Hello,

We sell to club pilots who fly hard aerobatics, and we want our own electric model helicopter kit in the 500 class. We expect to sell about 300 a year at a middle price: keen pilots will compare it, but it isn't a showpiece.

It must use what our customers own. The main blades are 470 mm from bolt to tip, 42 mm wide and 70 g each, with 9 mm roots on M3 bolts. The tail blades are 75 mm from bolt to tip, with roots just under 4 mm thick on M2 bolts. The motor is 42 mm across and 40 mm long, with a 5 mm shaft and two M3 holes 25 mm apart. It gives 1,100 W on 22.2 V and 0.6 N m at peak, and likes about 17,000 rpm. The servos are 35 x 15 mm, 0.6 N m at stall. The pack is 138 x 44 x 35 mm and 420 g.

In flight we want 2,200 rpm at the main rotor, with 11° of collective pitch either way and 6° of cyclic on top. If the motor stops, the pilot must still be able to steer the tail all the way down. With the pack in, it should balance within 10 mm of the main shaft.

Without pack, main blades and canopy it should weigh 960 g. With all blades off it must go into a case 950 x 200 x 360 mm inside. It flies outdoors in summer, up to 50 °C inside the frame. A firm landing at 3 g should do no harm, and a stripped servo should come out at the field with the tail still on.

We have lathes, mills, a router and an assembly bench. Moulding, casting, printing, bending, gear cutting, grinding, laser work and finishing come from local suppliers, and small hardware from catalogues.

Regards

## Design

**What the blades and the motor ask for**

With the blade bolts 60 mm from the mast, the rotor measures 2 x (470 + 60) = 1,060 mm. At 2,200 rpm, or 230 rad/s, each blade pulls 0.07 x 0.295 x 230² = 1.1 kN. Motor speed over rotor speed is about 7.7. A 13-tooth pinion on a 102-tooth gear gives 7.85, so 0.6 N m becomes 4.7 N m at the clutch, and I count on 4.5 N m at the mast after losses.

A flat blade also tries to turn itself back to zero pitch. At 17° that takes about 0.15 N m per blade (0.07 x 0.042² / 12 x 230² x sin 17° x cos 17°).

**A frame with two widths**

Two servos side by side need just over 30 mm, and the motor needs 42. One pair of plates 44 mm apart would suit the motor, but would stretch every bearing block by 13 mm. I use upper plates 30.8 mm apart, and lower plates 44 mm apart on 5 mm spacers.

All four are routed from 1.6 mm FR4. Carbon laminate would be about three times as stiff and lighter. Glass costs less and doesn't screen the receiver taped to it. The mast block, bearing bridge, countershaft block and motor mount are milled from 6061 aluminium and tie the plates together. At 300 sets a year none of them repays a casting tool.

**One gear stage, and a freewheel in the right place**

A spur pair would put no thrust on the mast. I choose a 20° helix because an 8 mm face then overlaps by 8 x sin 20° / (π x 0.8) = 1.09 tooth pitches, so the load passes smoothly from tooth to tooth. The price is 38 N of axial thrust at 4.5 N m. The main gear is hobbed acetal and the pinion is steel. Slots in the motor mount set their mesh.

The main gear hangs on a hub with a roller clutch rated at 5.3 N m. The tail drive gear sits above the clutch on a carrier that is cross-bolted to the mast, so the rotor keeps driving the tail when the motor stops. The motor mount has a tongue with a third mast bearing, which closes the tooth force in aluminium instead of through the plates.

The mast is an 8 mm steel tube bored 6, hardened and ground. Its plain section sees 4,500 / 68.7 = 65 MPa in torsion. At the edge of the cross-bolt hole torsion alone peaks near four times that, about 260 MPa. The rotor's bending comes on top, so the mast is still to be tested.

**Driving a tail 649 mm away**

The tail blades sweep a radius of 23 + 75 = 98 mm. A tail shaft 649 mm behind the mast leaves 21 mm between the two discs.

A belt would be cheaper and would forgive a tail strike. At 0.3 N m on an 8.4 mm radius its strands differ by 36 N, so it needs at least that much preload, and the boom's length would have to hold it. A shaft puts no such pull on the boom. A 112:24 gear pair raises the speed to 10,270 rpm, and two pairs of moulded acetal mitre gears turn the corners.

The drive tube is aluminium, 5.9 x 0.3 mm, at 300 / 14.1 = 21 MPa. Speed is the harder problem. With one bearing half way, its 272 mm spans would whirl near 12,800 rpm, too close. Two bearings in rubber holders cut the longest span to about 190 mm and raise that to roughly 26,000 rpm if the rubber were rigid. With its real stiffness that has to be worked out again. A slotted coupling at each end slides nearly 2 mm either way, which absorbs the sawn lengths.

Holding the nose straight at peak torque takes 4.5 / 0.649 = 6.9 N of tail thrust. I allow 12.6 N for hard turns. Over the 499 mm from the boom clamp that bends the 20 x 0.3 mm boom to 70 MPa. The boom slides forward in slotted bolt holes until its plug meets a machined stop, which sets the front bevel mesh.

**Pitch control without a flybar**

A flybar needs no electronics, but adds levers, mass and drag to the head. I use a three-axis stabiliser, with three servos linked straight to a swashplate at 120°.

The 16 mm horns swing 28° either way and move the plate 7.5 mm. The brief's 11° plus 6° needs about 6.2 mm at the worst ball. The blades' own moment puts 0.15 / 0.017 = 9 N on each pitch link. That comes to about 6.5 N at the worst servo, against 12.5 N at its rated 0.2 N m. Air loads come on top and need flight tests.

The blade grips are turned from 7075 and ride on a 6 mm steel spindle floating in rubber rings. Each thrust bearing is rated at 2.2 kN static, twice the blade's pull. Long bolt shanks, not threads, bear in the blade roots.

At the tail a fourth servo works through a pushrod, a bellcrank and a slider. Its 7 mm horn can push 86 N at stall. The 4 x 0.5 mm pushrod is guided at the fin clamp, and I estimate that it buckles near 96 N. Its play in the clamp's eye isn't in that, so a push at stall is to be tested.

**Landing gear and tail guard**

Both struts come from one PA6 mould, and carry bent aluminium skids. At 3 g a flying mass of 1.75 kg puts up to 14.5 N on a rear foot. On a 56 mm lever that is about 41 MPa at the top of the leg. The vertical fin reaches below the tail disc and touches the ground first.

**Making three hundred a year**

Moulds go where one shape repeats: struts, boom clamp halves and bevel gears. The tail case, swashplate guide, nose tray and pack rests are printed in PA12, which needs no tool. Round pieces are turned, tubes sawn, and shafts ground. Bearings, clutch, ball links, screws and all electronics are bought.

**Pack and wiring**

The mechanics are tail-heavy, so the pack goes as far forward as the frame allows. Two rests narrow the gap between the nose tips to 33 mm, and the pack lies on them under straps, which the pilot supplies, and slides for trim.

The motor draws 1,100 / 22.2 = 50 A through an 80 A controller. The controller's 6 V supply gives 7 A, and four stalled servos take 6 A. Shrouded plugs of opposite sex let the pack connect one way only. Eight clips on the left plates keep the leads out of the gears.

**Building and repairing it**

The bridge, mast block and cyclic servos are mounted on the left upper plate first, and the right one closes the frame. The countershaft, gear stack and motor follow, and the mast drops through its three bearings. Lower plates, landing gear and head come next. The tail is built as a unit, pushed in to its stop and bolted. The bridge's rear half lies below the side servos' lugs, so with the horn off each one slides out backwards.

**Check against the brief**

- 960 g: missed. I estimate about 1,100 g. Carbon plates and tubes would win some back, at a higher price. Before release the machine must lose about 140 g, or the buyer must agree to the extra weight. The model doesn't have that saving yet: it still shows the design of about 1,100 g.
- 2,200 rpm at 1,100 W: met on ratio and torque. The clutch has only 13% in hand over 4.7 N m, and the acetal gears' tooth stress is to be worked out and their life tested.
- Pitch of 11° plus 6°: met, with 7.5 mm of travel for 6.2.
- Tail control with the motor stopped: met, as the mast itself turns the tail gear above the clutch.
- Balance within 10 mm: about 5 mm behind the mast by estimate, to be weighed.
- Case: met, at 853 x 174 x 320 mm with the loose leads folded in.
- 50 °C: the tail gears stand 0.15 mm further apart than nominal, and grow 0.12 mm more than the bridge over 30 K. That leaves 0.03 mm and the backlash for runout, damp and the gears' own heat, which are still to be added up; the whole drive is to be tested warm.
- 3 g landing: to be tested. The struts' 41 MPa is close to what damp PA6 stands, so the leg must get thicker first.
- Servo change with the tail on: met for the side servos, whose lugs clear the bridge by 0.3 mm, and for the tail servo, which unscrews from the side. Not shown for the front one: its four loose nuts lie inside the frame, and must be made captive.
- Middle price: not costed.
- Customers' parts: met for blades and motor, with 9.2 mm for the 9 mm roots, 4 mm for the tail roots and 44 mm for the 42 mm motor. The servos' 35 x 15 mm bodies fit too, but the brief doesn't give their lug holes, which are to be checked. The pack isn't modelled, and is to be tried on its rests.

Known weak spots: a tail strike can strip the bevel gears. Without its pack the machine leans back onto its fin on a slope of about 11°. There is no fuse, because a blown one would drop it out of the air, and only unplugging the pack truly isolates the motor. The buyer must still be asked whether these points may stay.

design.py (build123d, millimetres) builds the pieces and their assembly, and ends with product, the parts list, where each made piece names the folder of its shop programs. Its other words: bodies: what moves as one, the first standing still; joins: how the copies of a body hold; joints: a tree, each at 0 in the pose drawn; loops: pins that close a linkage; couples: gears, screws, belts and cables; cables: drawn only; order: each copy with the way it comes from, and how far; show: about six seconds of the product at work; along: threaded on before the wire is fixed; yearly: how many are made in a year; spec: the ratings, loads, sizes and flows of such a product; drives: what moves each axis; balances: it walks, flies, swims or balances; tolerances: datums, sizes and fits that matter, by piece. Part 1 of 4:

FILE: design.py
"""Aerobatic helicopter, 500 class, as mechanics without canopy, blades and battery.

x points to the nose, y to the left, z up; the mast stands at x = y = 0.
"""

import math

from build123d import *


X, Y, Z = Vector(1, 0, 0), Vector(0, 1, 0), Vector(0, 0, 1)
SIDES = (1, -1)  # left, right
ON_BASE, HANGING = (Align.CENTER, Align.CENTER, Align.MIN), (Align.CENTER, Align.CENTER, Align.MAX)


def sin(degrees):
    return math.sin(math.radians(degrees))


def cos(degrees):
    return math.cos(math.radians(degrees))


def tan(degrees):
    return math.tan(math.radians(degrees))


# Standard parts
PITCH = {2: 0.4, 2.5: 0.45, 3: 0.5}
CLEAR, FITTED = {2: 2.2, 2.5: 2.7, 3: 3.2}, {2: 2.05, 2.5: 2.55}  # holes for screws that clamp, and for those that carry shear
CAP_HEAD = {2: (3.8, 1.5), 2.5: (4.5, 2), 3: (5.5, 2.5)}  # ISO 4762: diameter, key
NUT = {2: (4, 1.6, 2.2), 2.5: (5, 2, 2.75), 3: (5.5, 2.4, 4)}  # flats, height, height with a nylon insert
TAPPING_D, TAPPING_PILOT, TAPPING_CLEAR = 2.2, 1.7, 2.4
PIN_D = 1.5
MAST_BEARING, SHAFT_BEARING, SWASH_BEARING, HUB_BEARING = (8, 14, 4), (4, 9, 4), (20, 27, 4), (10, 15, 3)  # bore, outside, width
GRIP_BEARING = SLIDER_BEARING = TUBE_BEARING = (6, 10, 3)
TAIL_BEARING, GRIP_THRUST, GRIP_SHIM, TAIL_THRUST, TAIL_SHIM = (3, 6, 2.5), (6, 12, 4.5), 0.5, (3, 6, 2.8), 0.2
CENTRE_BEARING, CENTRE_BALL, CLUTCH = (8, 16, 5), (13, 8), (10, 14, 12)  # ball: diameter, width
BALL_D, BALL_FOOT, BALL_TOP, LINK_LENGTH = 4.8, 3, 2.2, 16  # ball link: collars and shank from the ball's centre
TAIL_STUD, PITCH_STUD = (5.25, 2.3, 1), (3.5, 2.8, 0.6)  # ball studs: height of the ball's centre, thread, foot
BOLT_THREAD = {2: 4, 2.5: 6, 3: 10}  # length of the thread on a shanked bolt
DOWEL, DOWEL_PRESS = (2, 8), 0.02  # ISO 2338 m6: diameter and length; its hole is that much smaller
BEARING_EDGE = 0.15
PLAY, PRESS, BOND, LEAD_IN = 0.05, 0.03, 0.02, 0.3  # running fits, press fits, the gap for retaining compound, and the chamfers at their mouths
GLUE_LINE = 0.05  # epoxy between the drive tube, which is left as drawn, and its bearings

# Frame
PLATE, FIN_PLATE, STABILISER_PLATE, ROD_WALL, BRACE_WALL = 1.6, 1.2, 1, 0.5, 0.3
HALF_WIDTH, SPACER = 15.4, 5
UPPER_OUT = HALF_WIDTH + PLATE
LOWER_IN = UPPER_OUT + SPACER
LOWER_OUT = LOWER_IN + PLATE
BOOM_Z, BOOM_D, BOOM_WALL = 142, 20, 0.3
MAST_D, MAST_TOP = 8, 295.5
MAST_BORE, MAST_FOOT, MAST_FLAT, MAST_EDGE = 6, 127, (3.6, 4), 0.4  # flat: from the axis, length
BLOCK_FACES, BLOCK_SCREWS, BLOCK_SCREW_IN = (163, 220), (-11, 9), 3.5  # outer faces of the bridge and the mast block
BLOCK_BAR, BLOCK_NOTCH, BLOCK_WEB, BLOCK_BOSS, BLOCK_HEIGHT, SERVO_WALL = 5.4, 10, 4.8, 6, 8, (-24, -20)
BRIDGE_BOSS, BRIDGE_HEIGHT = 7.2, 13
COUNTER_SCREWS, COUNTER_SCREW_Z = (-13, 8.5), (168, 122.5)
COUNTER_FACE, COUNTER_BASE, COUNTER_BOSS, BOOM_STOP = 129, (-9, -4), 6.2, (3, 8, 4.1)  # base: from the bearing's face; stop: thickness, width, height
COUNTER_WEB, CRADLE_WIDTH, CRADLE_RISE = 2, 25, 4  # rise: of the cradle's horns above the boom's axis
MOUNT_Z, MOUNT_HEIGHT, MOUNT_BAR, MOUNT_FLOOR, MOUNT_SCREWS, MOUNT_BOSS, MOUNT_TONGUE = 123.5, 8, 6.5, 3, (-17.5, 18.5), 8.6, 13
GUIDE_X, GUIDE_SCREWS, GUIDE_FACE, GUIDE_TOP, GUIDE_SLOT = 17.5, (212, 219.5), 31, 269, (233, 263)
STRUT_X = (-79.5, 71.5)
POST_WIDTH, POST_TOP, POST_SCREWS = 11, 111.5, ((0, 107.8), (-2.6, 97.8), (2.6, 97.8))
UPPER_OUTLINE = [(-132.5, 168.5, 7), (-132.5, 118, 6), (-107, 109, 60), (-85.5, 94.5, 3), (-72.5, 94.5, 3), (-61.5, 104.6, 5), (-24, 114.5, 3), (-10, 109, 3),
                 (30, 109, 3), (30, 123.7, 2), (75, 123.7, 3), (75, 137.5), (79, 141.5, 1), (48.5, 185.5, 6), (50.5, 195, 6), (35.5, 221, 8), (14.5, 223, 4),
                 (9, 220.3, 6), (-26, 220.3, 40), (-41.5, 218, 3), (-42, 213, 2), (-38.5, 210, 2), (-38.5, 168.5, 39)]
GEAR_WINDOW = [(-42, 160, 1.5), (-42, 151.5, 1.5), (-46.5, 151.5, 1.5), (-46.5, 139.5, 1.5), (-13, 139.5, 1.5), (-13, 133, 1.5), (13, 133, 1.5), (13, 139.5, 1.5),
               (47.5, 139.5, 2), (47.5, 152, 2), (39, 160, 2), (12.5, 160, 1.4), (12.5, 163.3, 1.5), (-12.5, 163.3, 1.5), (-12.5, 160, 1.4)]
UPPER_WINDOWS = [((-102.7, 141), 30.5, 22, 4), ((-57.2, 143), 10, 23, 2), ((-13.8, 197.5), 9.8, 31, 1.5)]  # boom, bevel gear, horn: centre, width, height, corner
STRAP_WIDTH, UPPER_STRAPS, LOWER_STRAP = 5, [((31, 209), (41, 191.5)), ((53.5, 160.5), (65.5, 144.5))], ((78.5, 126.5), (89.5, 111))
UPPER_SPARE_HOLES, LOWER_SPARE_HOLE, SPARE_D = [(41.8, 204), (64.7, 156.7), (-101, 165), (-38.7, 215)], (88, 123), 2.2
PIN_ACCESS_D, CLAMP_SLOT = 3.5, 1.2  # the slots lie under the heads of the boom bolts
LOWER_OUTLINE = [(-43, 134, 4), (-43, 116, 3), (-28.5, 113.5, 20), (4, 105, 110), (36, 85, 60), (62, 67.1, 4), (83, 67.1, 4), (111, 82, 20), (136.5, 94.5, 3.5),
                 (133, 101.8, 3.5), (114.5, 92.5, 14), (79.5, 143.5, 2), (69, 134, 6)]
MOTOR_VENTS = [((48.3, 112.7), 15.5, 9.5), ((62.7, 92.2), 10.6, 7.3)]
NOSE_TIP, REST_LENGTH, REST_WIDTH = LOWER_OUTLINE[9][:2], 12, 5.5

# Landing gear
SKID_Y, SKID_Z, SKID_D, SKID_WALL = 80, 7, 7, 0.5
SKID_TAIL, SKID_STRAIGHT, SKID_BEND, SKID_ANGLE, SKID_NOSE = -110, 231, 28, 45, 11
RING_D, RING_LENGTH, CAP_HEIGHT, CAP_STEM = 14, 14, 4, 8
CROWN_TOP, CROWN_THICK, EAR_TOP, EAR_THICK, EAR_SCREW, EAR_SCREW_Z = 67, 3.2, 74, 2.5, 2.8, 70.5
EAR_IN = LOWER_OUT + 0.05
EAR_OUT = EAR_IN + EAR_THICK
STRUT_WIDTH, STRUT_SWEEP, STRUT_DRAFT, LEG_THICK = 11, 8.5, 0.6, 3.4
LEG_ARC = ((24, 63.5), (55, 44), (76.5, 9.5))
FOOT_D, FOOT_LENGTH, FOOT_RIB = 10.5, 15, (6, 8.5)
ROD_D, ROD_Y, ROD_Z, ROD_ENDS = 5, 21, 63, (-85, 131)
SADDLE_X, SADDLE_SIZE, SADDLE_BAR, SADDLE_SCREW, BAR_Z = -34.5, (28.5, 50, 1.5), (10, 3), 13, 59
TRAY_FOOT, TRAY_SLOPE, TRAY_SIZE = (134, 57), 65, (47, 36, 2)
NOSE_X, NOSE_SIZE, NOSE_TONGUE = 116.5, (11, 50, 10), 101
NOSE_POCKET = (7, 31, 8)

# Main drive
MOTOR_D, MOTOR_LENGTH, MOTOR_SHAFT, MOTOR_FLAT, MOTOR_BOLTS = 42, 40, (5, 26.5), 2, 25
MAIN_MODULE, MAIN_TEETH, PINION_TEETH, HELIX, PINION_SHIFT, BACKLASH = 0.8, 102, 13, 20, 0.3, 0.05
MOTOR_X = round(MAIN_MODULE * ((MAIN_TEETH + PINION_TEETH) / cos(HELIX) / 2 + PINION_SHIFT), 1)
MAIN_GEAR_Z, MAIN_FACE = 142, 8
MAIN_SPOKES, MAIN_SPOKE, MAIN_BOSS, MAIN_RIM, MAIN_CORNER = 12, (3.5, 2), 16.5, 39.5, 2.2  # spoke: width at the boss and at the rim
PINION_Z, PINION_FACE, PINION_BOSS = 140.5, 11, (9.6, 5)
HUB_D, HUB_Z = 20, 134.8
HUB_FLANGE, HUB_SCREW_R, HUB_COUNTERBORE, CLUTCH_GAP = (30, 3), 13, (4.2, 3), 0.1
TAIL_MODULE, TAIL_GEAR_TEETH, TAIL_PINION_TEETH, WARM_GAP = 0.7, 112, 24, 0.15  # the acetal pair grows 0.12 more than the bridge in 30 K
COUNTER_X = -TAIL_MODULE * (TAIL_GEAR_TEETH + TAIL_PINION_TEETH) / 2 - WARM_GAP
TAIL_GEAR_Z, TAIL_FACE, TAIL_WEB, TAIL_RIM, TAIL_WINDOWS = 151.5, 6, 2, 36.2, (6, 24, 20.5)
CARRIER_D, CARRIER_SPIGOT, CARRIER_TOP, CARRIER_SCREW_R, CROSS_BOLT_Z = 21, 11.8, 162.6, 8.4, 160
SLEEVE_D, SLEEVE_FLANGE, COLLAR_D, COLLAR_HEIGHT, LIP = CLUTCH[0], (11.2, 0.8), 15, 7, 0.4
BEVEL_MODULE, BEVEL_TEETH, BEVEL_TOE, BEVEL_BACK, BEVEL_SEAT, BEVEL_BOSS, BEVEL_PIN = 1, 16, 5.3, 8.9, 13, 8, 10.6  # from the apex
BEVEL_ROOT = 0.45  # radius of the tooth roots at the back face
SHAFT_D, SHAFT_EDGE, COUNTER_PIN_Z, COUNTER_TURN = 4, 0.3, 159.3, 7.5

# Servos, 15 mm mini size
SERVO_LENGTH, SERVO_WIDTH, SERVO_DOWN, SERVO_UP, SERVO_LUG, SERVO_HOLES, SERVO_AXIS = 35, 15, 18.5, 7, 2, (42, 7.5), 8
SPLINE_D, SPLINE_ENDS, HORN_BLADE, HORN, TAIL_HORN = 5, (8.5, 11), (10, 12), 16, 7
SIDE_SERVO_Y, SIDE_SERVO_Z, BAY_CENTRE, BAY_ANGLE, HORN_ANGLE = 7.6, 194, (13.2, 186.8), 114.5, -16
TAIL_SERVO = (-187, 24.5, 136)

# Swashplate and head
SWASH_Z, INNER_R, OUTER_R, OUTER_ARM, SWASH_D = 240.5, 16.5, 28, (6, 3.6), 30
SWASH_FOOT, SWASH_BEARING_Z, INNER_FLANGE, INNER_FLATS, SWASH_BORE, GUIDE_SLEEVE, GUIDE_ROLLER = -10.5, -8.5, 3.3, 22.4, 14.4, (3, 7.8), (4.6, 4)
FOLLOWER_Z, FOLLOWER_SIZE, FOLLOWER_PIVOT, FOLLOWER_ARM, FOLLOWER_LINK = 265.5, (22, 13, 7), 7, 25, 17
BUSH_D, BUSH_PLAY, BUSH_FLANGE, LEVER_THICK, LEVER_HUB = 3, 0.04, (4.6, 0.3), 3, (6, 7)  # hub: diameter, length
ROTOR_Z, HEAD_HALF, HEAD_THICK, HEAD_BARREL, HEAD_NECK, HEAD_FOOT = 302.5, 13, 13, 7, 8, (12.3, -23.5, -17.5)
HEAD_BOLT_Z, HEAD_CLAMP, HEAD_SLIT = 288.5, (7.5, -20.5), (0.8, -15)
BUTTON_D, BUTTON_STEM, BUTTON_RIM, BUTTON_DOME, BUTTON_BLEND = 26, (6, 7), 1, 2, 1
SPINDLE_D, SPINDLE_EDGE, SPINDLE_ROOM, DAMPER_CORD, DAMPER_SEAT = 6, 0.2, 7.5, 2, 9.5  # the spindle can rock 4.8 degrees in its room
GRIP_ROOT, GRIP_SHOULDER, FORK_ROOT, FORK_THROAT, BLADE_BOLT = 16, (19, 32), 34, 39, 60
BARREL_D, FORK_D, FORK_WIDTH, FORK_HEIGHT, FORK_GAP, BLADE_SPACER = 13.5, 18, 14, 16, 10.2, 0.5
ARM_SEAT, ARM_PAD, ARM_SCREWS, ARM_THICK, ARM_EDGE, ARM_BALL, ARM_DROOP, BLADE_PITCH = 6.25, 2.6, (22.5, 28.5), 5.5, 1, 17, 6, -15
THRUST_X = GRIP_SHOULDER[1] + GRIP_BEARING[2] + GRIP_SHIM
SPINDLE_END = THRUST_X + GRIP_THRUST[2]
FRONT_ROD, SERVO_ROD, PITCH_ROD, ROD_WIRE, ROD_THREAD = 35, 27, 39, 1.8, 10

# Tail
BOOM_LENGTH, PLUG_FLANGE, PLUG_SPIGOT, PEG_D = 569, 3, 6, 3
END_PLAY = 0.05  # on each side of the drive shaft's end bearings
PLUG_D, PLUG_FACE = BOOM_D - 0.2, BEVEL_SEAT + END_PLAY
BOOM_FRONT = COUNTER_X - PLUG_FACE - PLUG_FLANGE
TAIL_X = BOOM_FRONT - BOOM_LENGTH - PLUG_FLANGE - PLUG_FACE
TUBE_D, TUBE_WALL, TUBE_START, STUB_ENDS, STUB_PIN = TUBE_BEARING[0] - 2 * GLUE_LINE, 0.3, 29, (6, 27), 23.5  # drive shaft, from each apex
COUPLING_D, COUPLING_BORE, COUPLING_ENDS, COUPLING_SLOT = 8, 5, (20.5, 38), 6
TUBE_LENGTH = COUNTER_X - TAIL_X - 2 * TUBE_START
HOLDER_X, HOLDER_LENGTH = (-255, -445), 7
CLAMP_X, CLAMP_ENDS, CLAMP_POST, CLAMP_POST_D, CLAMP_WALL, CLAMP_GAP = -103, (-47, 28), (23.5, 18.5), 6.2, 1.6, 0.15
CLAMP_FLARE = (-43, -29.5, 13.4)
CASE_R, CASE_DEPTH, CASE_WALL, CASE_FRONT, CASE_BOSS, CASE_PEG = 11.5, 11.3, 1.5, 41, (12.5, 17.8), 34
CASE_BOLTS, CASE_POST_D, CASE_POSTS, CASE_WINDOW = ((17, 13.2), (25, 13.2), (25, -13.2)), 4.8, (12, 5.4), (9.3, 3.6, 12)
CASE_LIP, CASE_EAR, CASE_EARS = (1.5, 2, 3.5), (-13.8, 5.2), (7.5, 3)  # lip: wall, height, front end; ear: place, diameter, and its heights
TAIL_HUB_Y, TAIL_TURN, TAIL_HUB, TAIL_SHAFT_ENDS, TAIL_FLAT, TAIL_SHAFT_BORE = -49.5, 120, (9, 7), (17, -54), 1.6, 2
TAIL_GRIP_ROOT, TAIL_SHOULDER, TAIL_FORK, TAIL_BLADE_BOLT = 4, (6.5, 9.3), (13, 17, 26), 23
TAIL_BARREL_D, TAIL_FORK_D, TAIL_GAP, TAIL_FLATS, TAIL_BALL_AT, TAIL_LINK = 9, 10, 4, (8.8, 19.5), 7.9, 13  # flats: across, from
TAIL_BALL_R = TAIL_BARREL_D / 2 + TAIL_STUD[0]
SLIDER_Y, SLIDER_SHOULDER, SLIDER_LENGTH, SLIDER_RING_D, SLIDER_BALL, YOKE_THICK = -22.5, 4.8, 16, 12.5, 3, 4
CRANK_PIVOT, CRANK_ARM = (20, SLIDER_Y - SLIDER_BALL), 13
CRANK_LUG = (10, 12)  # depth, and how far its root reaches ahead of the pivot
CRANK_Z = -SLIDER_RING_D / 2 - TAIL_STUD[0]
CRANK_SEAT = CRANK_Z - LEVER_THICK / 2 + LEVER_HUB[1] + BUSH_FLANGE[1]
FIN_OUTLINE = [(-25.5, 39, 0.5), (-4, 35.5, 30), (36.5, 10, 6), (36, -10, 10), (6.2, -53, 100), (-32, -109.5, 26), (-51.5, -114, 0.5), (-27, -54, 100), (-17.7, -22, 80), (-13.5, 8, 25)]
FIN_WINDOWS = [[(-17, 33, 1.6), (-3.5, 32, 15), (20, 17.5, 1.6), (-7.5, 17.5, 6)], [(-6, -14, 3), (-20.5, -54.5, 1.6), (1, -48.5, 7), (20.5, -14, 2)],
               [(-21, -63, 8), (-41.5, -100.5, 1.8), (-33.5, -100.5, 3), (-4.5, -59, 2.5)]]
FIN_CLAMP_X, FIN_CLAMP_WIDTH, FIN_PAD, FIN_SCREW, BRACE_BOSS, FIN_LUG = -509, 8, 14, 7, 16.5, (7.5, -14.5)
PUSHROD_EYE, SLIT, FIN_SLIT = ((-6.3, -15.1), 5.5), 2, 3.5
STABILISER = [(15, 0, 6), (0, 55, 8), (-32, 55, 3), (-16, 0, 10), (-32, -55, 3), (0, -55, 8)]
STABILISER_WINDOW = [(6, 15, 2), (-3.5, 50, 3), (-25, 50, 2), (-15, 15, 3)]
FIN_CAP = (15, 22, 1.6, 2.9)  # length, span, plate, riser
SERVO_RING_WIDTH, SERVO_RING_WALL, SERVO_RING_LUG, SERVO_RING_POST = 5, 2, (-15, 3.5, -6), 7.5  # lug: screw, head seat, far face
BRACE_D, BRACE_SLEEVE, BRACE_SOCKET, BRACE_EYE = 4, (5.6, 17), 10, (6.4, 2.5)
PUSHROD_D, PUSHROD_WALL, PUSHROD_STUD = 4, 0.5, 20

# Electrics
CONTROLLER_SIZE, GYRO_SIZE, RECEIVER_SIZE, PAD_SIZE = (53, 30, 10), (32, 22, 12), (28, 18, 11), (26, 16, 1)
PLUG_SIZE, PLUG_KEY, SOCKET_DEPTH, SOCKET_PITCH = (14, 8, 2.6), 0.9, 6, 3.3
GYRO_AT, RECEIVER_AT, AERIAL, AERIAL_ANGLES = (-14, 123), (-103, 121), (1.6, 40), (-30, 60)  # on the left side
SWITCH_AT, PLUG_AT, BULLETS_AT, BULLET = (216, -38), (71, -37.5), ((228, 22), (206, 30)), (4, 4.8, 7.4, 16)  # bullet: pin, body, shroud, length
CORE_D, POWER_CORE_D, CORE_LAY = 1, 1.3, 28  # twisted leads, AWG 26 and AWG 22
CLIP_SIZE, CLIP_WALL = (8, 6, 4.8), 0.8
UPPER_CLIPS, LOWER_CLIPS = ((42, 168, Z), (54, 143, X), (-68, 156, X), (-125, 141, Z), (-81, 141, Z)), ((44, 129, Z), (76, 106, Z), (26, 112, Z))  # place, and the way across the leads

# Worked out from the sizes above
BRACE_LOW = Vector(STRUT_X[0] - EAR_SCREW, EAR_OUT + BRACE_EYE[1] / 2, EAR_SCREW_Z)
BRACE_HIGH = Vector(FIN_CLAMP_X, BRACE_BOSS + BRACE_EYE[1] / 2, BOOM_Z)
BRACE_SKEW = math.degrees(math.asin((BRACE_LOW.Y - BRACE_HIGH.Y) / (BRACE_LOW - BRACE_HIGH).length))
BRACE_LENGTH = round((BRACE_LOW - BRACE_HIGH).length - 2 * (BRACE_SLEEVE[1] - BRACE_SOCKET) - 1)
PUSHROD_FRONT = Vector(TAIL_SERVO[0] - SERVO_AXIS, TAIL_SERVO[1] - HORN_BLADE[1] - BALL_FOOT, TAIL_SERVO[2] - TAIL_HORN)
PUSHROD_REAR = Vector(TAIL_X + CRANK_PIVOT[0], CRANK_PIVOT[1] + CRANK_ARM, BOOM_Z + CRANK_Z - LEVER_THICK / 2 - BALL_FOOT)
PUSHROD_LENGTH = round((PUSHROD_FRONT - PUSHROD_REAR).length) - 2 * (LINK_LENGTH + 1)


# ---------------------------------------------------------------- features that many pieces share

def outline(corners, plane=Plane.XY):
    """A closed sketch through corners (u, v), or (u, v, radius) where they are rounded."""
    with BuildSketch(plane) as sketch:
        Polygon(*[corner[:2] for corner in corners], align=None)
        for corner in corners:
            if len(corner) > 2:
                fillet(sketch.vertices().sort_by_distance(corner[:2])[0], corner[2])
    return sketch.sketch


def section(*corners):
    """The half section (radius, z) of a round piece."""
    return outline(corners, Plane.XZ)


def plain(at, along, d, depth):
    return {"at": tuple(at), "along": tuple(along), "d": d, "depth": depth}


def reamed(at, along, d, depth):
    return {**plain(at, along, round(d - 0.2, 1), depth), "ream": d}


def tapped(at, along, size, thread):
    """A thread, drilled three pitches deeper."""
    return {**plain(at, along, size - PITCH[size], thread + 3 * PITCH[size]), "tap": size, "tap_depth": thread}


def drill(holes):
    """Cuts a list of holes into the part that is being built."""
    for hole in holes:
        with Locations(Plane(hole["at"], z_dir=hole["along"])):
            Cylinder(hole.get("ream", hole["d"]) / 2, hole["depth"], align=ON_BASE, mode=Mode.SUBTRACT)
            if "tap" in hole:
                Cylinder(hole["tap"] / 2, hole["tap_depth"], align=ON_BASE, mode=Mode.SUBTRACT)
            if "countersink" in hole:
                Cone(hole["countersink"] / 2, 0, hole["countersink"] / 2, align=ON_BASE, mode=Mode.SUBTRACT)


def cut_seat(at, along, d, depth):
    """Cuts a seat with its lead-in into the part that is being built."""
    with Locations(Plane(at, z_dir=along)):
        Cylinder(d / 2, depth, align=ON_BASE, mode=Mode.SUBTRACT)
        Cone(d / 2 + LEAD_IN, d / 2, LEAD_IN, align=ON_BASE, mode=Mode.SUBTRACT)


def ring(bore, outside, height):
    with BuildPart() as part:
        Cylinder(outside / 2, height, align=ON_BASE)
        if bore:
            Hole(bore / 2)
    return part.part


def chamfered_rod(d, length, edge):
    """The half section of a rod from z = 0, both ends chamfered."""
    return section((0, 0), (d / 2 - edge, 0), (d / 2, edge), (d / 2, length - edge), (d / 2 - edge, length), (0, length))


def tooth_form(module, teeth, helix=0, shift=0, backlash=BACKLASH):
    """Points (radius, half the tooth's angle) of an involute flank at 20 degrees, from root to tip."""
    pitch = module * teeth / cos(helix) / 2
    pressure = math.atan(tan(20) / cos(helix))
    base, root, tip = pitch * math.cos(pressure), pitch - (1.25 - shift) * module, pitch + (1 + shift) * module
    half = (math.pi / 2 + 2 * shift * tan(20)) / teeth - backlash / pitch / 2 + math.tan(pressure) - pressure
    start = max(base, root)
    radii = [root] * (root < base) + [start + (tip - start) * k / 2 for k in range(3)]
    rolls = [math.acos(min(base / r, 1)) for r in radii]
    return [(r, math.degrees(half - math.tan(a) + a)) for r, a in zip(radii, rolls)]


def toothed(flank, teeth, plane=Plane.XY, turn=0):
    """The outline of a wheel with that flank; the first tooth stands at turn from +x."""
    def point(r, angle):
        return r * cos(angle), r * sin(angle)

    edges = []
    for k in range(teeth):
        middle = turn + k * 360 / teeth
        up, down = ([point(r, middle + hand * a) for r, a in flank] for hand in (-1, 1))
        for side in (up, down):
            edges += [Edge.make_line(*side[:2])] * (len(side) > 3) + [Edge.make_three_point_arc(*side[-3:])]
        edges += [Edge.make_line(up[-1], down[-1]), Edge.make_line(down[0], point(flank[0][0], middle + 360 / teeth - flank[0][1]))]
    face = Face(Wire(edges))
    return plane * (face if face.normal_at().Z > 0 else -face)


def helical_teeth(teeth, width, helix, shift=0):
    """Helical teeth from z = 0, right-handed for a positive helix; one stands on +x half way up."""
    twist = math.degrees(width * sin(helix) / (MAIN_MODULE * teeth / 2))
    face = toothed(tooth_form(MAIN_MODULE, teeth, helix, shift), teeth, turn=-twist / 2)
    return Solid.extrude_linear_with_rotation(face, (0, 0, 0), (0, 0, width), twist)


def side_holes(xs, z, half, hole):
    """The same holes in both side faces of a block between the plates."""
    return [hole((x, side * half, z), Y * -side) for x in xs for side in SIDES]


def frame_thread(at, along):
    return tapped(at, along, 2.5, 7.5)


def short_pilot(at, along):
    return plain(at, along, TAPPING_PILOT, 6.5)


def insert_seat(at, along, size, depth):
    return plain(at, along, size + 1, depth)


# ---------------------------------------------------------------- frame

BAY_HOLES = [Vector(BAY_CENTRE) + Vector(a * SERVO_HOLES[0] / 2, b * SERVO_HOLES[1] / 2).rotate(Axis.Z, BAY_ANGLE) for a in SIDES for b in SIDES]
BLOCK_SCREWS_AT = [(x, z) for z in (BLOCK_FACES[0] + BLOCK_SCREW_IN, BLOCK_FACES[1] - BLOCK_SCREW_IN) for x in BLOCK_SCREWS]
COUNTER_SCREWS_AT = [(COUNTER_X + x, z) for z in COUNTER_SCREW_Z for x in COUNTER_SCREWS]
SPACERS_AT = [COUNTER_SCREWS_AT[3]] + [(MOTOR_X + x, MOUNT_Z + MOUNT_HEIGHT / 2) for x in MOUNT_SCREWS]
CLAMP_BOLTS_AT = [(CLAMP_X + a * CLAMP_POST[0], BOOM_Z + b * CLAMP_POST[1]) for a in SIDES for b in SIDES]
TAPPING_AT = [(STRUT_X[0] + x, z) for x, z in POST_SCREWS] + [(GUIDE_X, z) for z in GUIDE_SCREWS]
UPPER_HOLES = {CLEAR[2.5]: BLOCK_SCREWS_AT + COUNTER_SCREWS_AT + SPACERS_AT[1:], TAPPING_CLEAR: TAPPING_AT,
               SPARE_D: [(p.X, p.Y) for p in BAY_HOLES] + UPPER_SPARE_HOLES, PIN_ACCESS_D: [(COUNTER_X, COUNTER_PIN_Z), (COUNTER_X, BOOM_Z - BEVEL_PIN)]}
LOWER_HOLES = {CLEAR[2.5]: SPACERS_AT, TAPPING_CLEAR: [(STRUT_X[1] + a * EAR_SCREW, EAR_SCREW_Z) for a in SIDES], SPARE_D: [LOWER_SPARE_HOLE]}


def pierce(holes):
    for d, places in holes.items():
        with Locations(*places):
            Hole(d / 2)


def strap_slot(ends):
    a, b = map(Vector, ends)
    SlotCenterPoint((a + b) / 2, b, STRAP_WIDTH)


def make_upper_plate():
    """Drawn in the frame's x and z."""
    with BuildPart() as plate:
        extrude(outline(UPPER_OUTLINE), PLATE)
        extrude(outline(GEAR_WINDOW), PLATE, mode=Mode.SUBTRACT)
        with BuildSketch():
            for centre, width, height, corner in UPPER_WINDOWS:
                with Locations(centre):
                    RectangleRounded(width, height, corner)
            with Locations(BAY_CENTRE):  # bay for a servo of 35 x 15
                RectangleRounded(SERVO_LENGTH + 1, SERVO_WIDTH + 0.6, 1.1, rotation=BAY_ANGLE)
            with Locations(*CLAMP_BOLTS_AT):  # the boom slides forward to its stop before the bolts are tightened
                SlotCenterToCenter(CLAMP_SLOT, CLEAR[2.5])
            for ends in UPPER_STRAPS:
                strap_slot(ends)
        extrude(amount=PLATE, mode=Mode.SUBTRACT)
        pierce(UPPER_HOLES)
    return plate.part


def make_lower_plate():
    with BuildPart() as plate:
        extrude(outline(LOWER_OUTLINE), PLATE)
        with BuildSketch():
            for centre, a, b in MOTOR_VENTS:
                with Locations(centre):
                    Ellipse(a, b)
            strap_slot(LOWER_STRAP)
        extrude(amount=PLATE, mode=Mode.SUBTRACT)
        pierce(LOWER_HOLES)
    return plate.part


def make_pack_rest():
    """Widens the nose tip of a lower plate inward, beside the controller. The 6-cell pack (138 x 44 x 35, not fitted) lies on the two rests and, with its top end,
    on the upper plates' front edges, under straps through the two lower slots. So it stands ahead of the controller, and slides to balance the model at the mast"""
    with BuildPart() as rest:
        with BuildSketch():
            add(outline(LOWER_OUTLINE))
            with Locations(NOSE_TIP):
                Rectangle(2 * REST_LENGTH, 2 * REST_LENGTH, rotation=-TRAY_SLOPE, mode=Mode.INTERSECT)
        extrude(amount=REST_WIDTH)
    return rest.part


def bar_at(screw):
    """Rear and front face of the bar that takes a pair of frame screws."""
    return screw - BLOCK_BAR / 2, screw + BLOCK_BAR / 2


def waisted(bars, waists):
    """The plan of a block whose bars span the frame, scalloped between them to so much each side."""
    half = [(bars[0][0], HALF_WIDTH)]
    for (_, rear), (front, _), waist in zip(bars, bars[1:], waists):
        half += [(rear, HALF_WIDTH), (rear, waist, 2.8), (front, waist, 2.8), (front, HALF_WIDTH)]
    half += [(bars[-1][1], HALF_WIDTH)]
    return outline(half + [(c[0], -c[1], *c[2:]) for c in half[::-1]])


def raise_bars(bars, heights):
    """Adds bars across the frame to the part that is being built; all but the servos' wall are notched in the middle."""
    for bar, height in zip(bars, heights):
        notch = BLOCK_NOTCH * (bar != SERVO_WALL)
        with Locations(*[(sum(bar) / 2, side * (HALF_WIDTH + notch / 2) / 2, 0) for side in SIDES]):
            Box(bar[1] - bar[0], HALF_WIDTH - notch / 2, height, align=ON_BASE)


def servo_threads(z):
    return [tapped((SERVO_WALL[0], a * SIDE_SERVO_Y + b * SERVO_HOLES[1] / 2, z), X, 2, SERVO_WALL[1] - SERVO_WALL[0] + 0.8) for a in SIDES for b in SIDES]


def bearing_seat(at, along, size, through):
    """Cuts the seat of a bonded bearing, with a shoulder for its outer ring."""
    cut_seat(at, along, size[1] + BOND, size[2])
    drill([plain(at, along, size[1] - 2, through)])


MAST_BARS, MAST_WAISTS, MAST_BAR_HEIGHTS = [SERVO_WALL, *map(bar_at, BLOCK_SCREWS)], [6, MAST_BEARING[1] / 2 + 1.6], [BLOCK_HEIGHT, BLOCK_BOSS, BLOCK_BOSS]
MAST_BLOCK_HOLES = side_holes(BLOCK_SCREWS, BLOCK_SCREW_IN, HALF_WIDTH, frame_thread) + servo_threads(BLOCK_FACES[1] - SIDE_SERVO_Z - SERVO_HOLES[0] / 2)


def make_mast_block():
    """Carries the top mast bearing in its outer face (z = 0) and the upper lugs of the side servos on its rear wall"""
    with BuildPart() as block:
        extrude(waisted(MAST_BARS, MAST_WAISTS), BLOCK_WEB)
        raise_bars(MAST_BARS, MAST_BAR_HEIGHTS)
        bearing_seat((0, 0, 0), Z, MAST_BEARING, BLOCK_WEB)
        drill(MAST_BLOCK_HOLES)
    return block.part


BRIDGE_BARS, BRIDGE_BAR_HEIGHTS = [bar_at(COUNTER_X + x) for x in COUNTER_SCREWS] + MAST_BARS, [BRIDGE_BOSS, BRIDGE_BOSS, BRIDGE_HEIGHT, BLOCK_BOSS, BLOCK_BOSS]
BRIDGE_HOLES = (side_holes(BLOCK_SCREWS, BLOCK_SCREW_IN, HALF_WIDTH, frame_thread) + servo_threads(SIDE_SERVO_Z - SERVO_HOLES[0] / 2 - BLOCK_FACES[0])
                + side_holes([COUNTER_X + x for x in COUNTER_SCREWS], COUNTER_SCREW_Z[0] - BLOCK_FACES[0], HALF_WIDTH, frame_thread))


def make_bearing_bridge():
    """Holds the middle mast bearing and the countershaft's top bearing at the centre distance of their gears. Its rear half lies below the side servos' lugs,
    so that a driver reaches their screws and each servo comes out aft"""
    with BuildPart() as bridge:
        extrude(waisted(BRIDGE_BARS, [COUNTER_BOSS, 4, *MAST_WAISTS]), BLOCK_WEB)
        raise_bars(BRIDGE_BARS, BRIDGE_BAR_HEIGHTS)
        bearing_seat((0, 0, 0), Z, MAST_BEARING, BLOCK_WEB)
        bearing_seat((COUNTER_X, 0, 0), Z, SHAFT_BEARING, BLOCK_WEB)
        drill(BRIDGE_HOLES)
    return bridge.part


COUNTER_BLOCK_HOLES = side_holes(COUNTER_SCREWS, COUNTER_SCREW_Z[1] - COUNTER_FACE, HALF_WIDTH, frame_thread)
COUNTER_BARS = [bar_at(x) for x in COUNTER_SCREWS]
CRADLE_AT, CRADLE_BORE = Vector(COUNTER_BARS[0][0], 0, BOOM_Z - COUNTER_FACE), PLUG_D + 2 * PLAY


def make_countershaft_block():
    """Carries the countershaft's lower bearing under z = 0. The boom's bevel gear passes through its cradle and over its stop.
    The cradle centres the boom's plug and the stop meets its face, which sets the front mesh"""
    (low, high), (thick, width, height), wall = COUNTER_BASE, BOOM_STOP, -PLUG_FACE - CRADLE_AT.X
    (_, rear), (front, _) = COUNTER_BARS
    with BuildPart() as block:
        extrude(Plane.XY.offset(low) * waisted(COUNTER_BARS, [COUNTER_BOSS]), high - low)
        with BuildSketch(Plane.XY.offset(low)):  # relieved between the bars and between their threads
            with Locations(((rear + front) / 2, 0)):
                Rectangle(front - rear, 2 * HALF_WIDTH)
                Rectangle(front - rear + 2 * BLOCK_BAR, BLOCK_NOTCH)
        extrude(amount=high - low - COUNTER_WEB, mode=Mode.SUBTRACT)
        with BuildSketch(Plane.XY.offset(high)) as pedestal:
            Circle(COUNTER_BOSS)
            Rectangle(PLUG_FACE, width, align=(Align.MAX, Align.CENTER))
            with Locations((CRADLE_AT.X + wall / 2, 0)):
                Rectangle(wall, CRADLE_WIDTH)
            fillet([v for v in pedestal.vertices() if v.X < 0 and abs(v.Y) < COUNTER_BOSS], 3.2)
        extrude(amount=CRADLE_AT.Z + CRADLE_RISE - high)
        with Locations((-PLUG_FACE, 0, height), (thick - PLUG_FACE, 0, 0)):  # steps down to the stop, and to the bearing's face
            Box(CRADLE_WIDTH, CRADLE_WIDTH, BOOM_D, align=(Align.MIN, Align.CENTER, Align.MIN), mode=Mode.SUBTRACT)
        cut_seat(CRADLE_AT, X, CRADLE_BORE, wall)
        bearing_seat((0, 0, 0), -Z, SHAFT_BEARING, -low)
        drill(COUNTER_BLOCK_HOLES)
    return block.part


MOUNT_BARS = [bar_at(x) for x in MOUNT_SCREWS]
MOUNT_HOLES = side_holes(MOUNT_SCREWS, MOUNT_HEIGHT / 2, HALF_WIDTH, frame_thread)


def make_motor_mount():
    """The motor's face lies on z = 0. Its tongue carries a third bearing on the mast's foot, so that the tooth force doesn't pass through the plates.
    Slots set the mesh; they lie beside the main gear, where a driver reaches them from above"""
    rear, front = MOUNT_BARS[0][0], MOUNT_BARS[1][1]
    with BuildPart() as mount:
        half = [(-MOTOR_X, MOUNT_BOSS), (rear, MOUNT_TONGUE, 3.2), (rear, 2 * HALF_WIDTH), (front, 2 * HALF_WIDTH)]
        with BuildSketch():
            add(outline(half + [(c[0], -c[1], *c[2:]) for c in half[::-1]]))
            Rectangle(4 * MOTOR_X, 2 * HALF_WIDTH, mode=Mode.INTERSECT)
            SlotOverall(26, 14, mode=Mode.SUBTRACT)
            with Locations(((rear + MOUNT_BOSS - MOTOR_X) / 2, 0)):
                RectangleRounded(16, 13, 4, mode=Mode.SUBTRACT)
            with GridLocations(0, MOTOR_BOLTS, 1, 2):  # M3 at 25, the motor's face
                SlotCenterToCenter(1.5, CLEAR[3], mode=Mode.SUBTRACT)
        extrude(amount=MOUNT_FLOOR)
        raise_bars(MOUNT_BARS, [MOUNT_BAR] * 2)
        with Locations((-MOTOR_X, 0, 0)):
            Cylinder(MOUNT_BOSS, MOUNT_HEIGHT, align=ON_BASE)
        bearing_seat((-MOTOR_X, 0, MOUNT_HEIGHT), -Z, MAST_BEARING, MOUNT_HEIGHT)
        drill(MOUNT_HOLES)
    return mount.part


POST_ARCH = [(12.5, 26, 3.5), (7, 29, 3.5), (7, POST_TOP - CROWN_TOP - 3, 3.5)]
REAR_POST_HOLES = ([short_pilot((side * HALF_WIDTH, z - CROWN_TOP, x + POST_WIDTH / 2), X * -side) for x, z in POST_SCREWS for side in SIDES]
                   + [plain((side * LOWER_OUT, EAR_SCREW_Z - CROWN_TOP, POST_WIDTH / 2 + EAR_SCREW), X * -side, TAPPING_PILOT, 8) for side in SIDES]
                   + [plain((side * LOWER_OUT, EAR_SCREW_Z - CROWN_TOP, POST_WIDTH / 2 - EAR_SCREW), X * -side, CLEAR[2.5], LOWER_OUT - POST_ARCH[0][0] + 1) for side in SIDES])


def make_rear_post():
    """An arch that stands on the rear strut, between its ears, with the braces' nuts inside it; drawn as seen from the front."""
    foot, top = EAR_TOP - CROWN_TOP, POST_TOP - CROWN_TOP
    half = [*POST_ARCH[::-1], (POST_ARCH[0][0], 0), (LOWER_OUT, 0), (LOWER_OUT, foot), (HALF_WIDTH, foot, 3.5), (HALF_WIDTH, top)]
    with BuildPart() as post:
        extrude(outline(half + [(-c[0], *c[1:]) for c in half[::-1]]), POST_WIDTH)
        drill(REAR_POST_HOLES)
    return post.part


FRONT_BLOCK_HOLES = side_holes((-EAR_SCREW, EAR_SCREW), EAR_SCREW_Z - CROWN_TOP, LOWER_IN, short_pilot)


def make_front_block():
    """Lies on the front strut, between the lower plates"""
    with BuildPart() as block:
        Box(POST_WIDTH, 2 * LOWER_IN, EAR_TOP - CROWN_TOP, align=ON_BASE)
        with BuildSketch():
            RectangleRounded(POST_WIDTH - 4, 2 * LOWER_IN - 16, 3.2)
        extrude(amount=EAR_TOP - CROWN_TOP, mode=Mode.SUBTRACT)
        drill(FRONT_BLOCK_HOLES)
    return block.part


GUIDE_HOLES = [short_pilot((0, side * HALF_WIDTH, z - GUIDE_SCREWS[0]), Y * -side) for z in GUIDE_SCREWS for side in SIDES]


def make_swash_guide():
    """A foot between the plates, cranked forward round the front link, and the slotted upright. Its origin is the lower screw."""
    face, top, foot, crank = GUIDE_FACE - GUIDE_X, GUIDE_TOP - GUIDE_SCREWS[0], GUIDE_SCREWS[1] - GUIDE_SCREWS[0] + 3, 17
    with BuildPart() as guide:
        extrude(outline([(-3, -3, 1), (3, -3, 1), (3, foot, 1), (-3, foot, 1)], Plane.XZ), HALF_WIDTH, both=True)
        extrude(outline([(1, 2), (9, 3.5, 3), (face + 4, crank - 2, 3), (face + 4, top, 1), (face, top, 1), (face, crank + 1.5, 2), (6.5, foot, 2), (1, foot)], Plane.XZ), 7.6, both=True)
        with BuildSketch(Plane.YZ.offset(3)):
            with Locations((0, 10)):
                RectangleRounded(10.4, 18, 2.5)
            with Locations((0, sum(GUIDE_SLOT) / 2 - GUIDE_SCREWS[0])):
                SlotOverall(GUIDE_SLOT[1] - GUIDE_SLOT[0], GUIDE_ROLLER[0] + 0.3, rotation=90)
        extrude(amount=face + 4, mode=Mode.SUBTRACT)
        drill(GUIDE_HOLES)
    return guide.part


CANOPY_POST = [(0, 0), (2.5, 0), (2.5, 14), (3.25, 16), (3.25, 17), (2.25, 17), (2.25, 20), (3.25, 20), (3.25, 22.5), (2.75, 23), (0, 23)]
CANOPY_POST_HOLES = [tapped((0, 0, 0), Z, 2.5, 6), plain((0, 0, 23), -Z, 1.6, 4), plain((2.5, 0, 11), -X, 1.6, 6)]  # the cross hole takes a pin to tighten it
CANOPY_STUD = 12, 5  # length, and how much of it stands in the post


def make_canopy_post():
    """The nut of a steel stud, which is one of the mast block's screws; the groove takes the canopy's grommet."""
    with BuildPart() as post:
        revolve(section(*CANOPY_POST), Axis.Z)
        drill(CANOPY_POST_HOLES)
    return post.part


# ---------------------------------------------------------------- landing gear

STRUT_REAR = [(STRUT_SWEEP - FOOT_LENGTH / 2, -5), (STRUT_SWEEP - FOOT_LENGTH / 2, 13), (STRUT_SWEEP - STRUT_WIDTH / 2 - 0.3, 15), (-STRUT_WIDTH / 2, 61), (-STRUT_WIDTH / 2, 80)]
STRUT_FRONT = [(STRUT_WIDTH / 2, 80), (STRUT_WIDTH / 2, 61), (STRUT_SWEEP + STRUT_WIDTH / 2 - 0.3, 15), (STRUT_SWEEP + FOOT_LENGTH / 2, 13), (STRUT_SWEEP + FOOT_LENGTH / 2, -5)]
STRUT_BORES = [{**plain((x, side * y, z), X, d + PLAY, length + 2), "countersink": d + 2 * LEAD_IN} for side in SIDES
               for x, y, z, d, length in ((-STRUT_WIDTH / 2, ROD_Y, ROD_Z, ROD_D, STRUT_WIDTH), (STRUT_REAR[0][0], SKID_Y, SKID_Z, SKID_D, FOOT_LENGTH))]
STRUT_HOLES = ([plain((a * EAR_SCREW, side * (EAR_OUT + 1), EAR_SCREW_Z), Y * -side, CLEAR[2.5], EAR_THICK + 2) for a in SIDES for side in SIDES]
               + [tapped((STRUT_SWEEP, side * SKID_Y, SKID_Z + FOOT_RIB[1]), -Z, 2.5, 6.5) for side in SIDES])


def strut_arch(x):
    """The strut's section across x, which the draft thins toward the nose."""
    less = (x + STRUT_WIDTH / 2) * tan(STRUT_DRAFT)
    with BuildSketch(Plane.YZ.offset(x)) as arch:
        with BuildLine():
            leg = ThreePointArc(*LEG_ARC, mode=Mode.PRIVATE)
            inner, outer = ([leg @ t + (leg % t).rotate(Axis.Z, hand * 90) * (LEG_THICK / 2 - less) for t in (0, 0.5, 1)] for hand in SIDES)
            ThreePointArc(*inner)
            ThreePointArc(*outer)
            Line(inner[0], outer[0])
            Line(inner[2], outer[2])
        make_face()
        with Locations((0, CROWN_TOP - CROWN_THICK / 2)):
            Rectangle(2 * (EAR_IN + 1), CROWN_THICK - 2 * less)
        with Locations((EAR_IN + EAR_THICK / 2, (EAR_TOP + ROD_Z) / 2)):
            Rectangle(EAR_THICK - 2 * less, EAR_TOP - ROD_Z - 2 * less)
        with Locations((ROD_Y, ROD_Z)):
            Circle(ROD_D / 2 + 1.4 - less)
        with Locations((SKID_Y, SKID_Z)):
            Circle(FOOT_D / 2 - less)
            Rectangle(FOOT_RIB[0] - 2 * less, FOOT_RIB[1] - less, align=(Align.CENTER, Align.MIN))
        mirror(about=Plane.YZ)
    return arch.sketch


def make_strut(holes=STRUT_BORES + STRUT_HOLES):
    """An arch swept forward, moulded along x; its origin lies on the floor under the crown."""
    with BuildPart() as strut:
        loft([strut_arch(-STRUT_WIDTH / 2 - 1), strut_arch(STRUT_SWEEP + FOOT_LENGTH / 2 + 1)], ruled=True)
        extrude(outline(STRUT_REAR + STRUT_FRONT, Plane.XZ), 2 * SKID_Y, both=True, mode=Mode.INTERSECT)
        drill(holes)
    return strut.part


SKID_WAY = Vector(cos(SKID_ANGLE), 0, sin(SKID_ANGLE))
SKID_BEND_END = Vector(SKID_STRAIGHT + SKID_BEND * sin(SKID_ANGLE), 0, SKID_BEND * (1 - cos(SKID_ANGLE)))
SKID_TIP = SKID_BEND_END + SKID_WAY * SKID_NOSE

def make_skid():
    with BuildPart() as skid:
        with BuildLine():
            straight = Line((0, 0, 0), (SKID_STRAIGHT, 0, 0))
            TangentArc(straight @ 1, SKID_BEND_END, tangent=X)
            Line(SKID_BEND_END, SKID_TIP)
        with BuildSketch(Plane.YZ):
            Circle(SKID_D / 2)
            Circle(SKID_D / 2 - SKID_WALL, mode=Mode.SUBTRACT)
        sweep()
    return skid.part


def make_skid_ring():
    """A rubber barrel, drawn at the size of the skid that it grips."""
    with BuildPart() as barrel:
        with BuildSketch(Plane.XZ):
            with BuildLine():
                side = ThreePointArc((RING_D / 2 - 2.6, -RING_LENGTH / 2), (RING_D / 2, 0), (RING_D / 2 - 2.6, RING_LENGTH / 2))
                Polyline(side @ 1, (SKID_D / 2 - 0.05, RING_LENGTH / 2), (SKID_D / 2 - 0.05, -RING_LENGTH / 2), side @ 0)
            make_face()
        revolve(axis=Axis.Z)
    return barrel.part


def make_skid_cap():
    stem = SKID_D / 2 - SKID_WALL + 0.15
    with BuildPart() as cap:
        revolve(section((0, -CAP_STEM), (stem - 0.5, -CAP_STEM), (stem, -CAP_STEM + 1), (stem, 0), (SKID_D / 2, 0), (SKID_D / 2, CAP_HEIGHT, 3.2), (0, CAP_HEIGHT)), Axis.Z)
    return cap.part


def make_subframe_rod():
    return ring(ROD_D - 2 * ROD_WALL, ROD_D, ROD_ENDS[1] - ROD_ENDS[0])


SADDLE_HOLES = [tapped((0, side * SADDLE_SCREW, -SADDLE_BAR[1]), Z, 2, SADDLE_BAR[1] + SADDLE_SIZE[2] + 1) for side in SIDES]


def make_saddle():
    """Lies on the rods with z = 0; its rib takes the bar's screws."""
    with BuildPart() as saddle:
        with BuildSketch():
            RectangleRounded(*SADDLE_SIZE[:2], 1)
        extrude(amount=SADDLE_SIZE[2])
        with BuildSketch():
            RectangleRounded(SADDLE_BAR[0], 2 * ROD_Y - ROD_D - 1, 2)
        extrude(amount=-SADDLE_BAR[1])
        drill(SADDLE_HOLES)
    return saddle.part


SADDLE_BAR_HOLES = [plain((side * SADDLE_SCREW, 0, SADDLE_BAR[0] / 2), Y, CLEAR[2], SADDLE_BAR[1] + 1) for side in SIDES]


def make_saddle_bar():
    """Drawn as seen from the front."""
    with BuildPart() as bar:
        with BuildSketch():
            Rectangle(SADDLE_SIZE[1], SADDLE_BAR[1], align=(Align.CENTER, Align.MIN))
            with Locations(*[(side * ROD_Y, ROD_Z - BAR_Z) for side in SIDES]):
                Circle(ROD_D / 2, mode=Mode.SUBTRACT)
        extrude(amount=SADDLE_BAR[0])
        drill(SADDLE_BAR_HOLES)
    return bar.part


TRAY_UP, TRAY_OUT = Vector(-cos(TRAY_SLOPE), 0, sin(TRAY_SLOPE)), Vector(sin(TRAY_SLOPE), 0, cos(TRAY_SLOPE))
NOSE_HOLES = ([plain((-NOSE_SIZE[0] / 2, side * ROD_Y, 0), X, ROD_D + 0.2, NOSE_SIZE[0] + 2) for side in SIDES]
              + [plain((0, side * ROD_Y, NOSE_SIZE[2] / 2 + 0.7), -Z, 3.5, 4) for side in SIDES])  # for inserts M2.5


def make_nose_tray():
    """A block on the rods' ends with the controller's sloping tray; its origin lies between the rods."""
    length, width, thick = TRAY_SIZE
    foot, floor = Vector(TRAY_FOOT[0] - NOSE_X, 0, TRAY_FOOT[1] - ROD_Z), 0.7 - NOSE_SIZE[2] / 2
    with BuildPart() as tray:
        with BuildSketch(Plane.XY.offset(floor)):
            RectangleRounded(*NOSE_SIZE[:2], 1.5)
        extrude(amount=NOSE_SIZE[2])
        with BuildSketch(Plane.XY.offset(floor + NOSE_SIZE[2])):
            RectangleRounded(*NOSE_POCKET[:2], 1.5)
        extrude(amount=-NOSE_POCKET[2], mode=Mode.SUBTRACT)
        with BuildSketch(Plane(foot, x_dir=TRAY_UP, z_dir=TRAY_OUT)):
            with Locations((length / 2 + 1, 0)):
                RectangleRounded(length - 2, width, 3)
            with Locations((9, 0), (length - 4.5, 0)):
                RectangleRounded(4.5, 16, 2, mode=Mode.SUBTRACT)
        extrude(amount=-thick)
        extrude(outline([(NOSE_TONGUE - NOSE_X, floor), (foot.X - 2, floor), (foot.X - 3, floor + 2), (NOSE_TONGUE - NOSE_X, floor + 2)], Plane.XZ), width / 2 - 3, both=True)
        for side in SIDES:  # gussets
            gusset = [(NOSE_POCKET[0] / 2 + 1, floor + 1), (foot.X - 2.5, floor + 1), (foot.X - 1 - 30 * cos(TRAY_SLOPE), foot.Z + 30 * sin(TRAY_SLOPE)), (NOSE_POCKET[0] / 2 + 1, 5)]
            extrude(outline(gusset, Plane.XZ.offset(side * 11)), 1, both=True)
        drill(NOSE_HOLES)
    return tray.part


# ---------------------------------------------------------------- main drive

def round_pattern(radius, count, start=0):
    return [(radius * cos(start + k * 360 / count), radius * sin(start + k * 360 / count)) for k in range(count)]


HUB_SCREWS, CARRIER_SCREWS = round_pattern(HUB_SCREW_R, 6), round_pattern(CARRIER_SCREW_R, 4, 45)


def make_main_gear():
    """Its right-hand helix lifts the rim with 38 N at peak torque."""
    (wide, narrow), (head, depth) = MAIN_SPOKE, HUB_COUNTERBORE
    with BuildPart() as gear:
        add(helical_teeth(MAIN_TEETH, MAIN_FACE, HELIX))
        with BuildSketch() as windows:
            Circle(MAIN_RIM)
            Circle(MAIN_BOSS, mode=Mode.SUBTRACT)
            with PolarLocations(0, MAIN_SPOKES):
                Polygon((MAIN_BOSS - 1, -wide / 2), (MAIN_RIM, -narrow / 2), (MAIN_RIM + 1, 0), (MAIN_RIM, narrow / 2), (MAIN_BOSS - 1, wide / 2), align=None, mode=Mode.SUBTRACT)
            fillet(windows.vertices(), MAIN_CORNER)
        extrude(amount=MAIN_FACE, mode=Mode.SUBTRACT)
        pierce({HUB_D + PLAY: [(0, 0)], CLEAR[2]: HUB_SCREWS})
        drill([plain((x, y, 0), Z, head, depth) for x, y in HUB_SCREWS])
    return gear.part


PINION_HOLES = [tapped((PINION_BOSS[0] / 2, 0, -PINION_BOSS[1] / 2), -X, 2.5, 3.5)]


def make_motor_pinion():
    with BuildPart() as pinion:
        add(helical_teeth(PINION_TEETH, PINION_FACE, -HELIX, PINION_SHIFT))
        Cylinder(PINION_BOSS[0] / 2, PINION_BOSS[1], align=HANGING)
        Hole(MOTOR_SHAFT[0] / 2 + 0.01)
        drill(PINION_HOLES)
    return pinion.part


CLUTCH_AT, HUB_LENGTH = HUB_BEARING[2] + CLUTCH_GAP, CLUTCH[2] + 2 * (HUB_BEARING[2] + CLUTCH_GAP)
CLUTCH_HUB_HOLES = [tapped((x, y, HUB_LENGTH), -Z, 2, HUB_FLANGE[1] + 1) for x, y in HUB_SCREWS]


def make_clutch_hub():
    """The one-way bearing is pressed into its middle, and a ball bearing on each side of that carries the tooth force. The main gear hangs under its flange"""
    bore, (flange, thick) = (CLUTCH[1] - PRESS) / 2, HUB_FLANGE
    with BuildPart() as hub:
        revolve(section((bore, 0), (HUB_D / 2 - LEAD_IN, 0), (HUB_D / 2, LEAD_IN), (HUB_D / 2, HUB_LENGTH - thick), (flange / 2, HUB_LENGTH - thick), (flange / 2, HUB_LENGTH),
                        (bore, HUB_LENGTH)), Axis.Z)
        for z, along in ((0, Z), (HUB_LENGTH, -Z)):
            cut_seat((0, 0, z), along, HUB_BEARING[1] + BOND, HUB_BEARING[2])
        drill(CLUTCH_HUB_HOLES)
    return hub.part


SLEEVE_Z = HUB_Z - SLEEVE_FLANGE[1]
SLEEVE_LENGTH = BLOCK_FACES[0] - SLEEVE_Z
SLEEVE_HOLES = [plain((0, -SLEEVE_D / 2, CROSS_BOLT_Z - SLEEVE_Z), Y, FITTED[2.5], SLEEVE_D + 1)]


def sleeve_section(stock=0):
    """With so much left on the faces that are ground."""
    bore, flange, journal, edge = MAST_D / 2 + 0.01 - stock, SLEEVE_FLANGE[0] / 2, SLEEVE_D / 2 + stock, LEAD_IN + stock
    return section((bore, 0), (flange, 0), (flange, SLEEVE_FLANGE[1]), (journal, SLEEVE_FLANGE[1]), (journal, SLEEVE_LENGTH - edge), (journal - edge, SLEEVE_LENGTH), (bore, SLEEVE_LENGTH))


def make_clutch_sleeve():
    """Carries the hub's two bearings, the clutch's rollers between them, and the tail drive gear above"""
    with BuildPart() as sleeve:
        revolve(sleeve_section(), Axis.Z)
        drill(SLEEVE_HOLES)
    return sleeve.part


def make_tail_drive_gear():
    """z runs down from its web."""
    count, radius, d = TAIL_WINDOWS
    with BuildPart() as gear:
        extrude(toothed(tooth_form(TAIL_MODULE, TAIL_GEAR_TEETH), TAIL_GEAR_TEETH), TAIL_FACE)
        with Locations((0, 0, TAIL_WEB)):
            Cylinder(TAIL_RIM, TAIL_FACE, align=ON_BASE, mode=Mode.SUBTRACT)
        pierce({d: round_pattern(radius, count), CARRIER_SPIGOT + PLAY: [(0, 0)], CLEAR[2]: CARRIER_SCREWS})
    return gear.part


CARRIER_Z = TAIL_GEAR_Z + TAIL_FACE
CARRIER_HOLES = ([tapped((x, y, 0), Z, 2, CARRIER_TOP - CARRIER_Z + 1) for x, y in CARRIER_SCREWS]
                 + [plain((0, -CARRIER_D / 2, CROSS_BOLT_Z - CARRIER_Z), Y, FITTED[2.5], (CARRIER_D + SLEEVE_D) / 2 + 1),
                    tapped((0, CARRIER_D / 2, CROSS_BOLT_Z - CARRIER_Z), -Y, 2.5, (CARRIER_D - SLEEVE_D) / 2 + 1.2)])


def make_gear_carrier():
    """Holds the tail drive gear under z = 0, and takes the cross bolt; its spigot keeps the clutch hub's top bearing on the sleeve."""
    low, high, bore = HUB_Z + HUB_LENGTH + PLAY - CARRIER_Z, CARRIER_TOP - CARRIER_Z, SLEEVE_D / 2 + 0.01
    with BuildPart() as carrier:
        revolve(section((bore, low), (CARRIER_SPIGOT / 2 - 0.3, low), (CARRIER_SPIGOT / 2, low + 0.3), (CARRIER_SPIGOT / 2, 0), (CARRIER_D / 2, 0), (CARRIER_D / 2, high), (bore, high)), Axis.Z)
        drill(CARRIER_HOLES)
    return carrier.part


MAST_HOLES = [plain((0, -MAST_D / 2, z - MAST_FOOT), Y, FITTED[2.5], MAST_D + 1) for z in (CROSS_BOLT_Z, HEAD_BOLT_Z)]


def make_mast():
    """The flat lies in line with the head bolt, and sets the follower's phase and height."""
    with BuildPart() as mast:
        revolve(chamfered_rod(MAST_D, MAST_TOP - MAST_FOOT, MAST_EDGE), Axis.Z)
        Hole(MAST_BORE / 2)
        with Locations((0, MAST_FLAT[0], FOLLOWER_Z - MAST_FOOT)):
            Box(MAST_D, MAST_D, MAST_FLAT[1], align=(Align.CENTER, Align.MIN, Align.CENTER), mode=Mode.SUBTRACT)
        drill(MAST_HOLES)
    return mast.part


COLLAR_HOLES = [tapped(out * COLLAR_D / 2 + Z * (COLLAR_HEIGHT + LIP) / 2, -out, 3, COLLAR_D / 2 - 2.5) for out in (X, Y)]


def make_mast_collar():
    """Two set screws hold the thrust of inverted flight; its lip bears on the inner ring alone."""
    bore = MAST_D / 2 + 0.01
    with BuildPart() as collar:
        revolve(section((bore, 0), (bore + 0.9, 0), (bore + 0.9, LIP), (COLLAR_D / 2, LIP), (COLLAR_D / 2, COLLAR_HEIGHT - 0.4), (COLLAR_D / 2 - 0.4, COLLAR_HEIGHT), (bore, COLLAR_HEIGHT)), Axis.Z)
        drill(COLLAR_HOLES)
    return collar.part


# ---------------------------------------------------------------- swashplate and head

OUTER_RING_SEAT = OUTER_R - BALL_FOOT
OUTER_RING_HOLES = [tapped((x, y, 0), Vector(-x, -y).normalized(), 2, OUTER_ARM[1] + 1) for x, y in round_pattern(OUTER_RING_SEAT, 3)]


def outer_ring_section():
    seat, low, top, post = (SWASH_BEARING[1] + BOND) / 2, SWASH_FOOT, SWASH_BEARING_Z + SWASH_BEARING[2], OUTER_RING_SEAT - OUTER_ARM[1]
    return section((seat - 1.2, low), (SWASH_D / 2, low), (SWASH_D / 2, low + 2), (20.5, low + 2), (OUTER_RING_SEAT, -4), (OUTER_RING_SEAT, 3), (post, 3), (post, top + 1.5),
                   (post - 1.5, top), (seat + LEAD_IN, top), (seat, top - LEAD_IN), (seat, SWASH_BEARING_Z), (seat - 1.2, SWASH_BEARING_Z))


def make_swash_outer_ring():
    """The ring that doesn't turn, with three cranked arms; z = 0 is the plane of the balls."""
    with BuildPart() as outer:
        revolve(outer_ring_section(), Axis.Z)
        with BuildSketch() as plan:
            Circle(SWASH_D / 2 + 0.2)
            with PolarLocations(OUTER_R / 2, 3):
                Rectangle(OUTER_R, OUTER_ARM[0])
            fillet([v for v in plan.vertices() if math.hypot(v.X, v.Y) < SWASH_D / 2 + 1 and abs(math.degrees(math.atan2(v.Y, v.X))) < 179], 4.5)
        extrude(amount=12, both=True, mode=Mode.INTERSECT)
        drill(OUTER_RING_HOLES)
    return outer.part


INNER_RING_HOLES = [tapped((x, y, 0), Vector(-x, -y).normalized(), 2, 3.4) for x, y in round_pattern(INNER_R - BALL_FOOT, 4)]
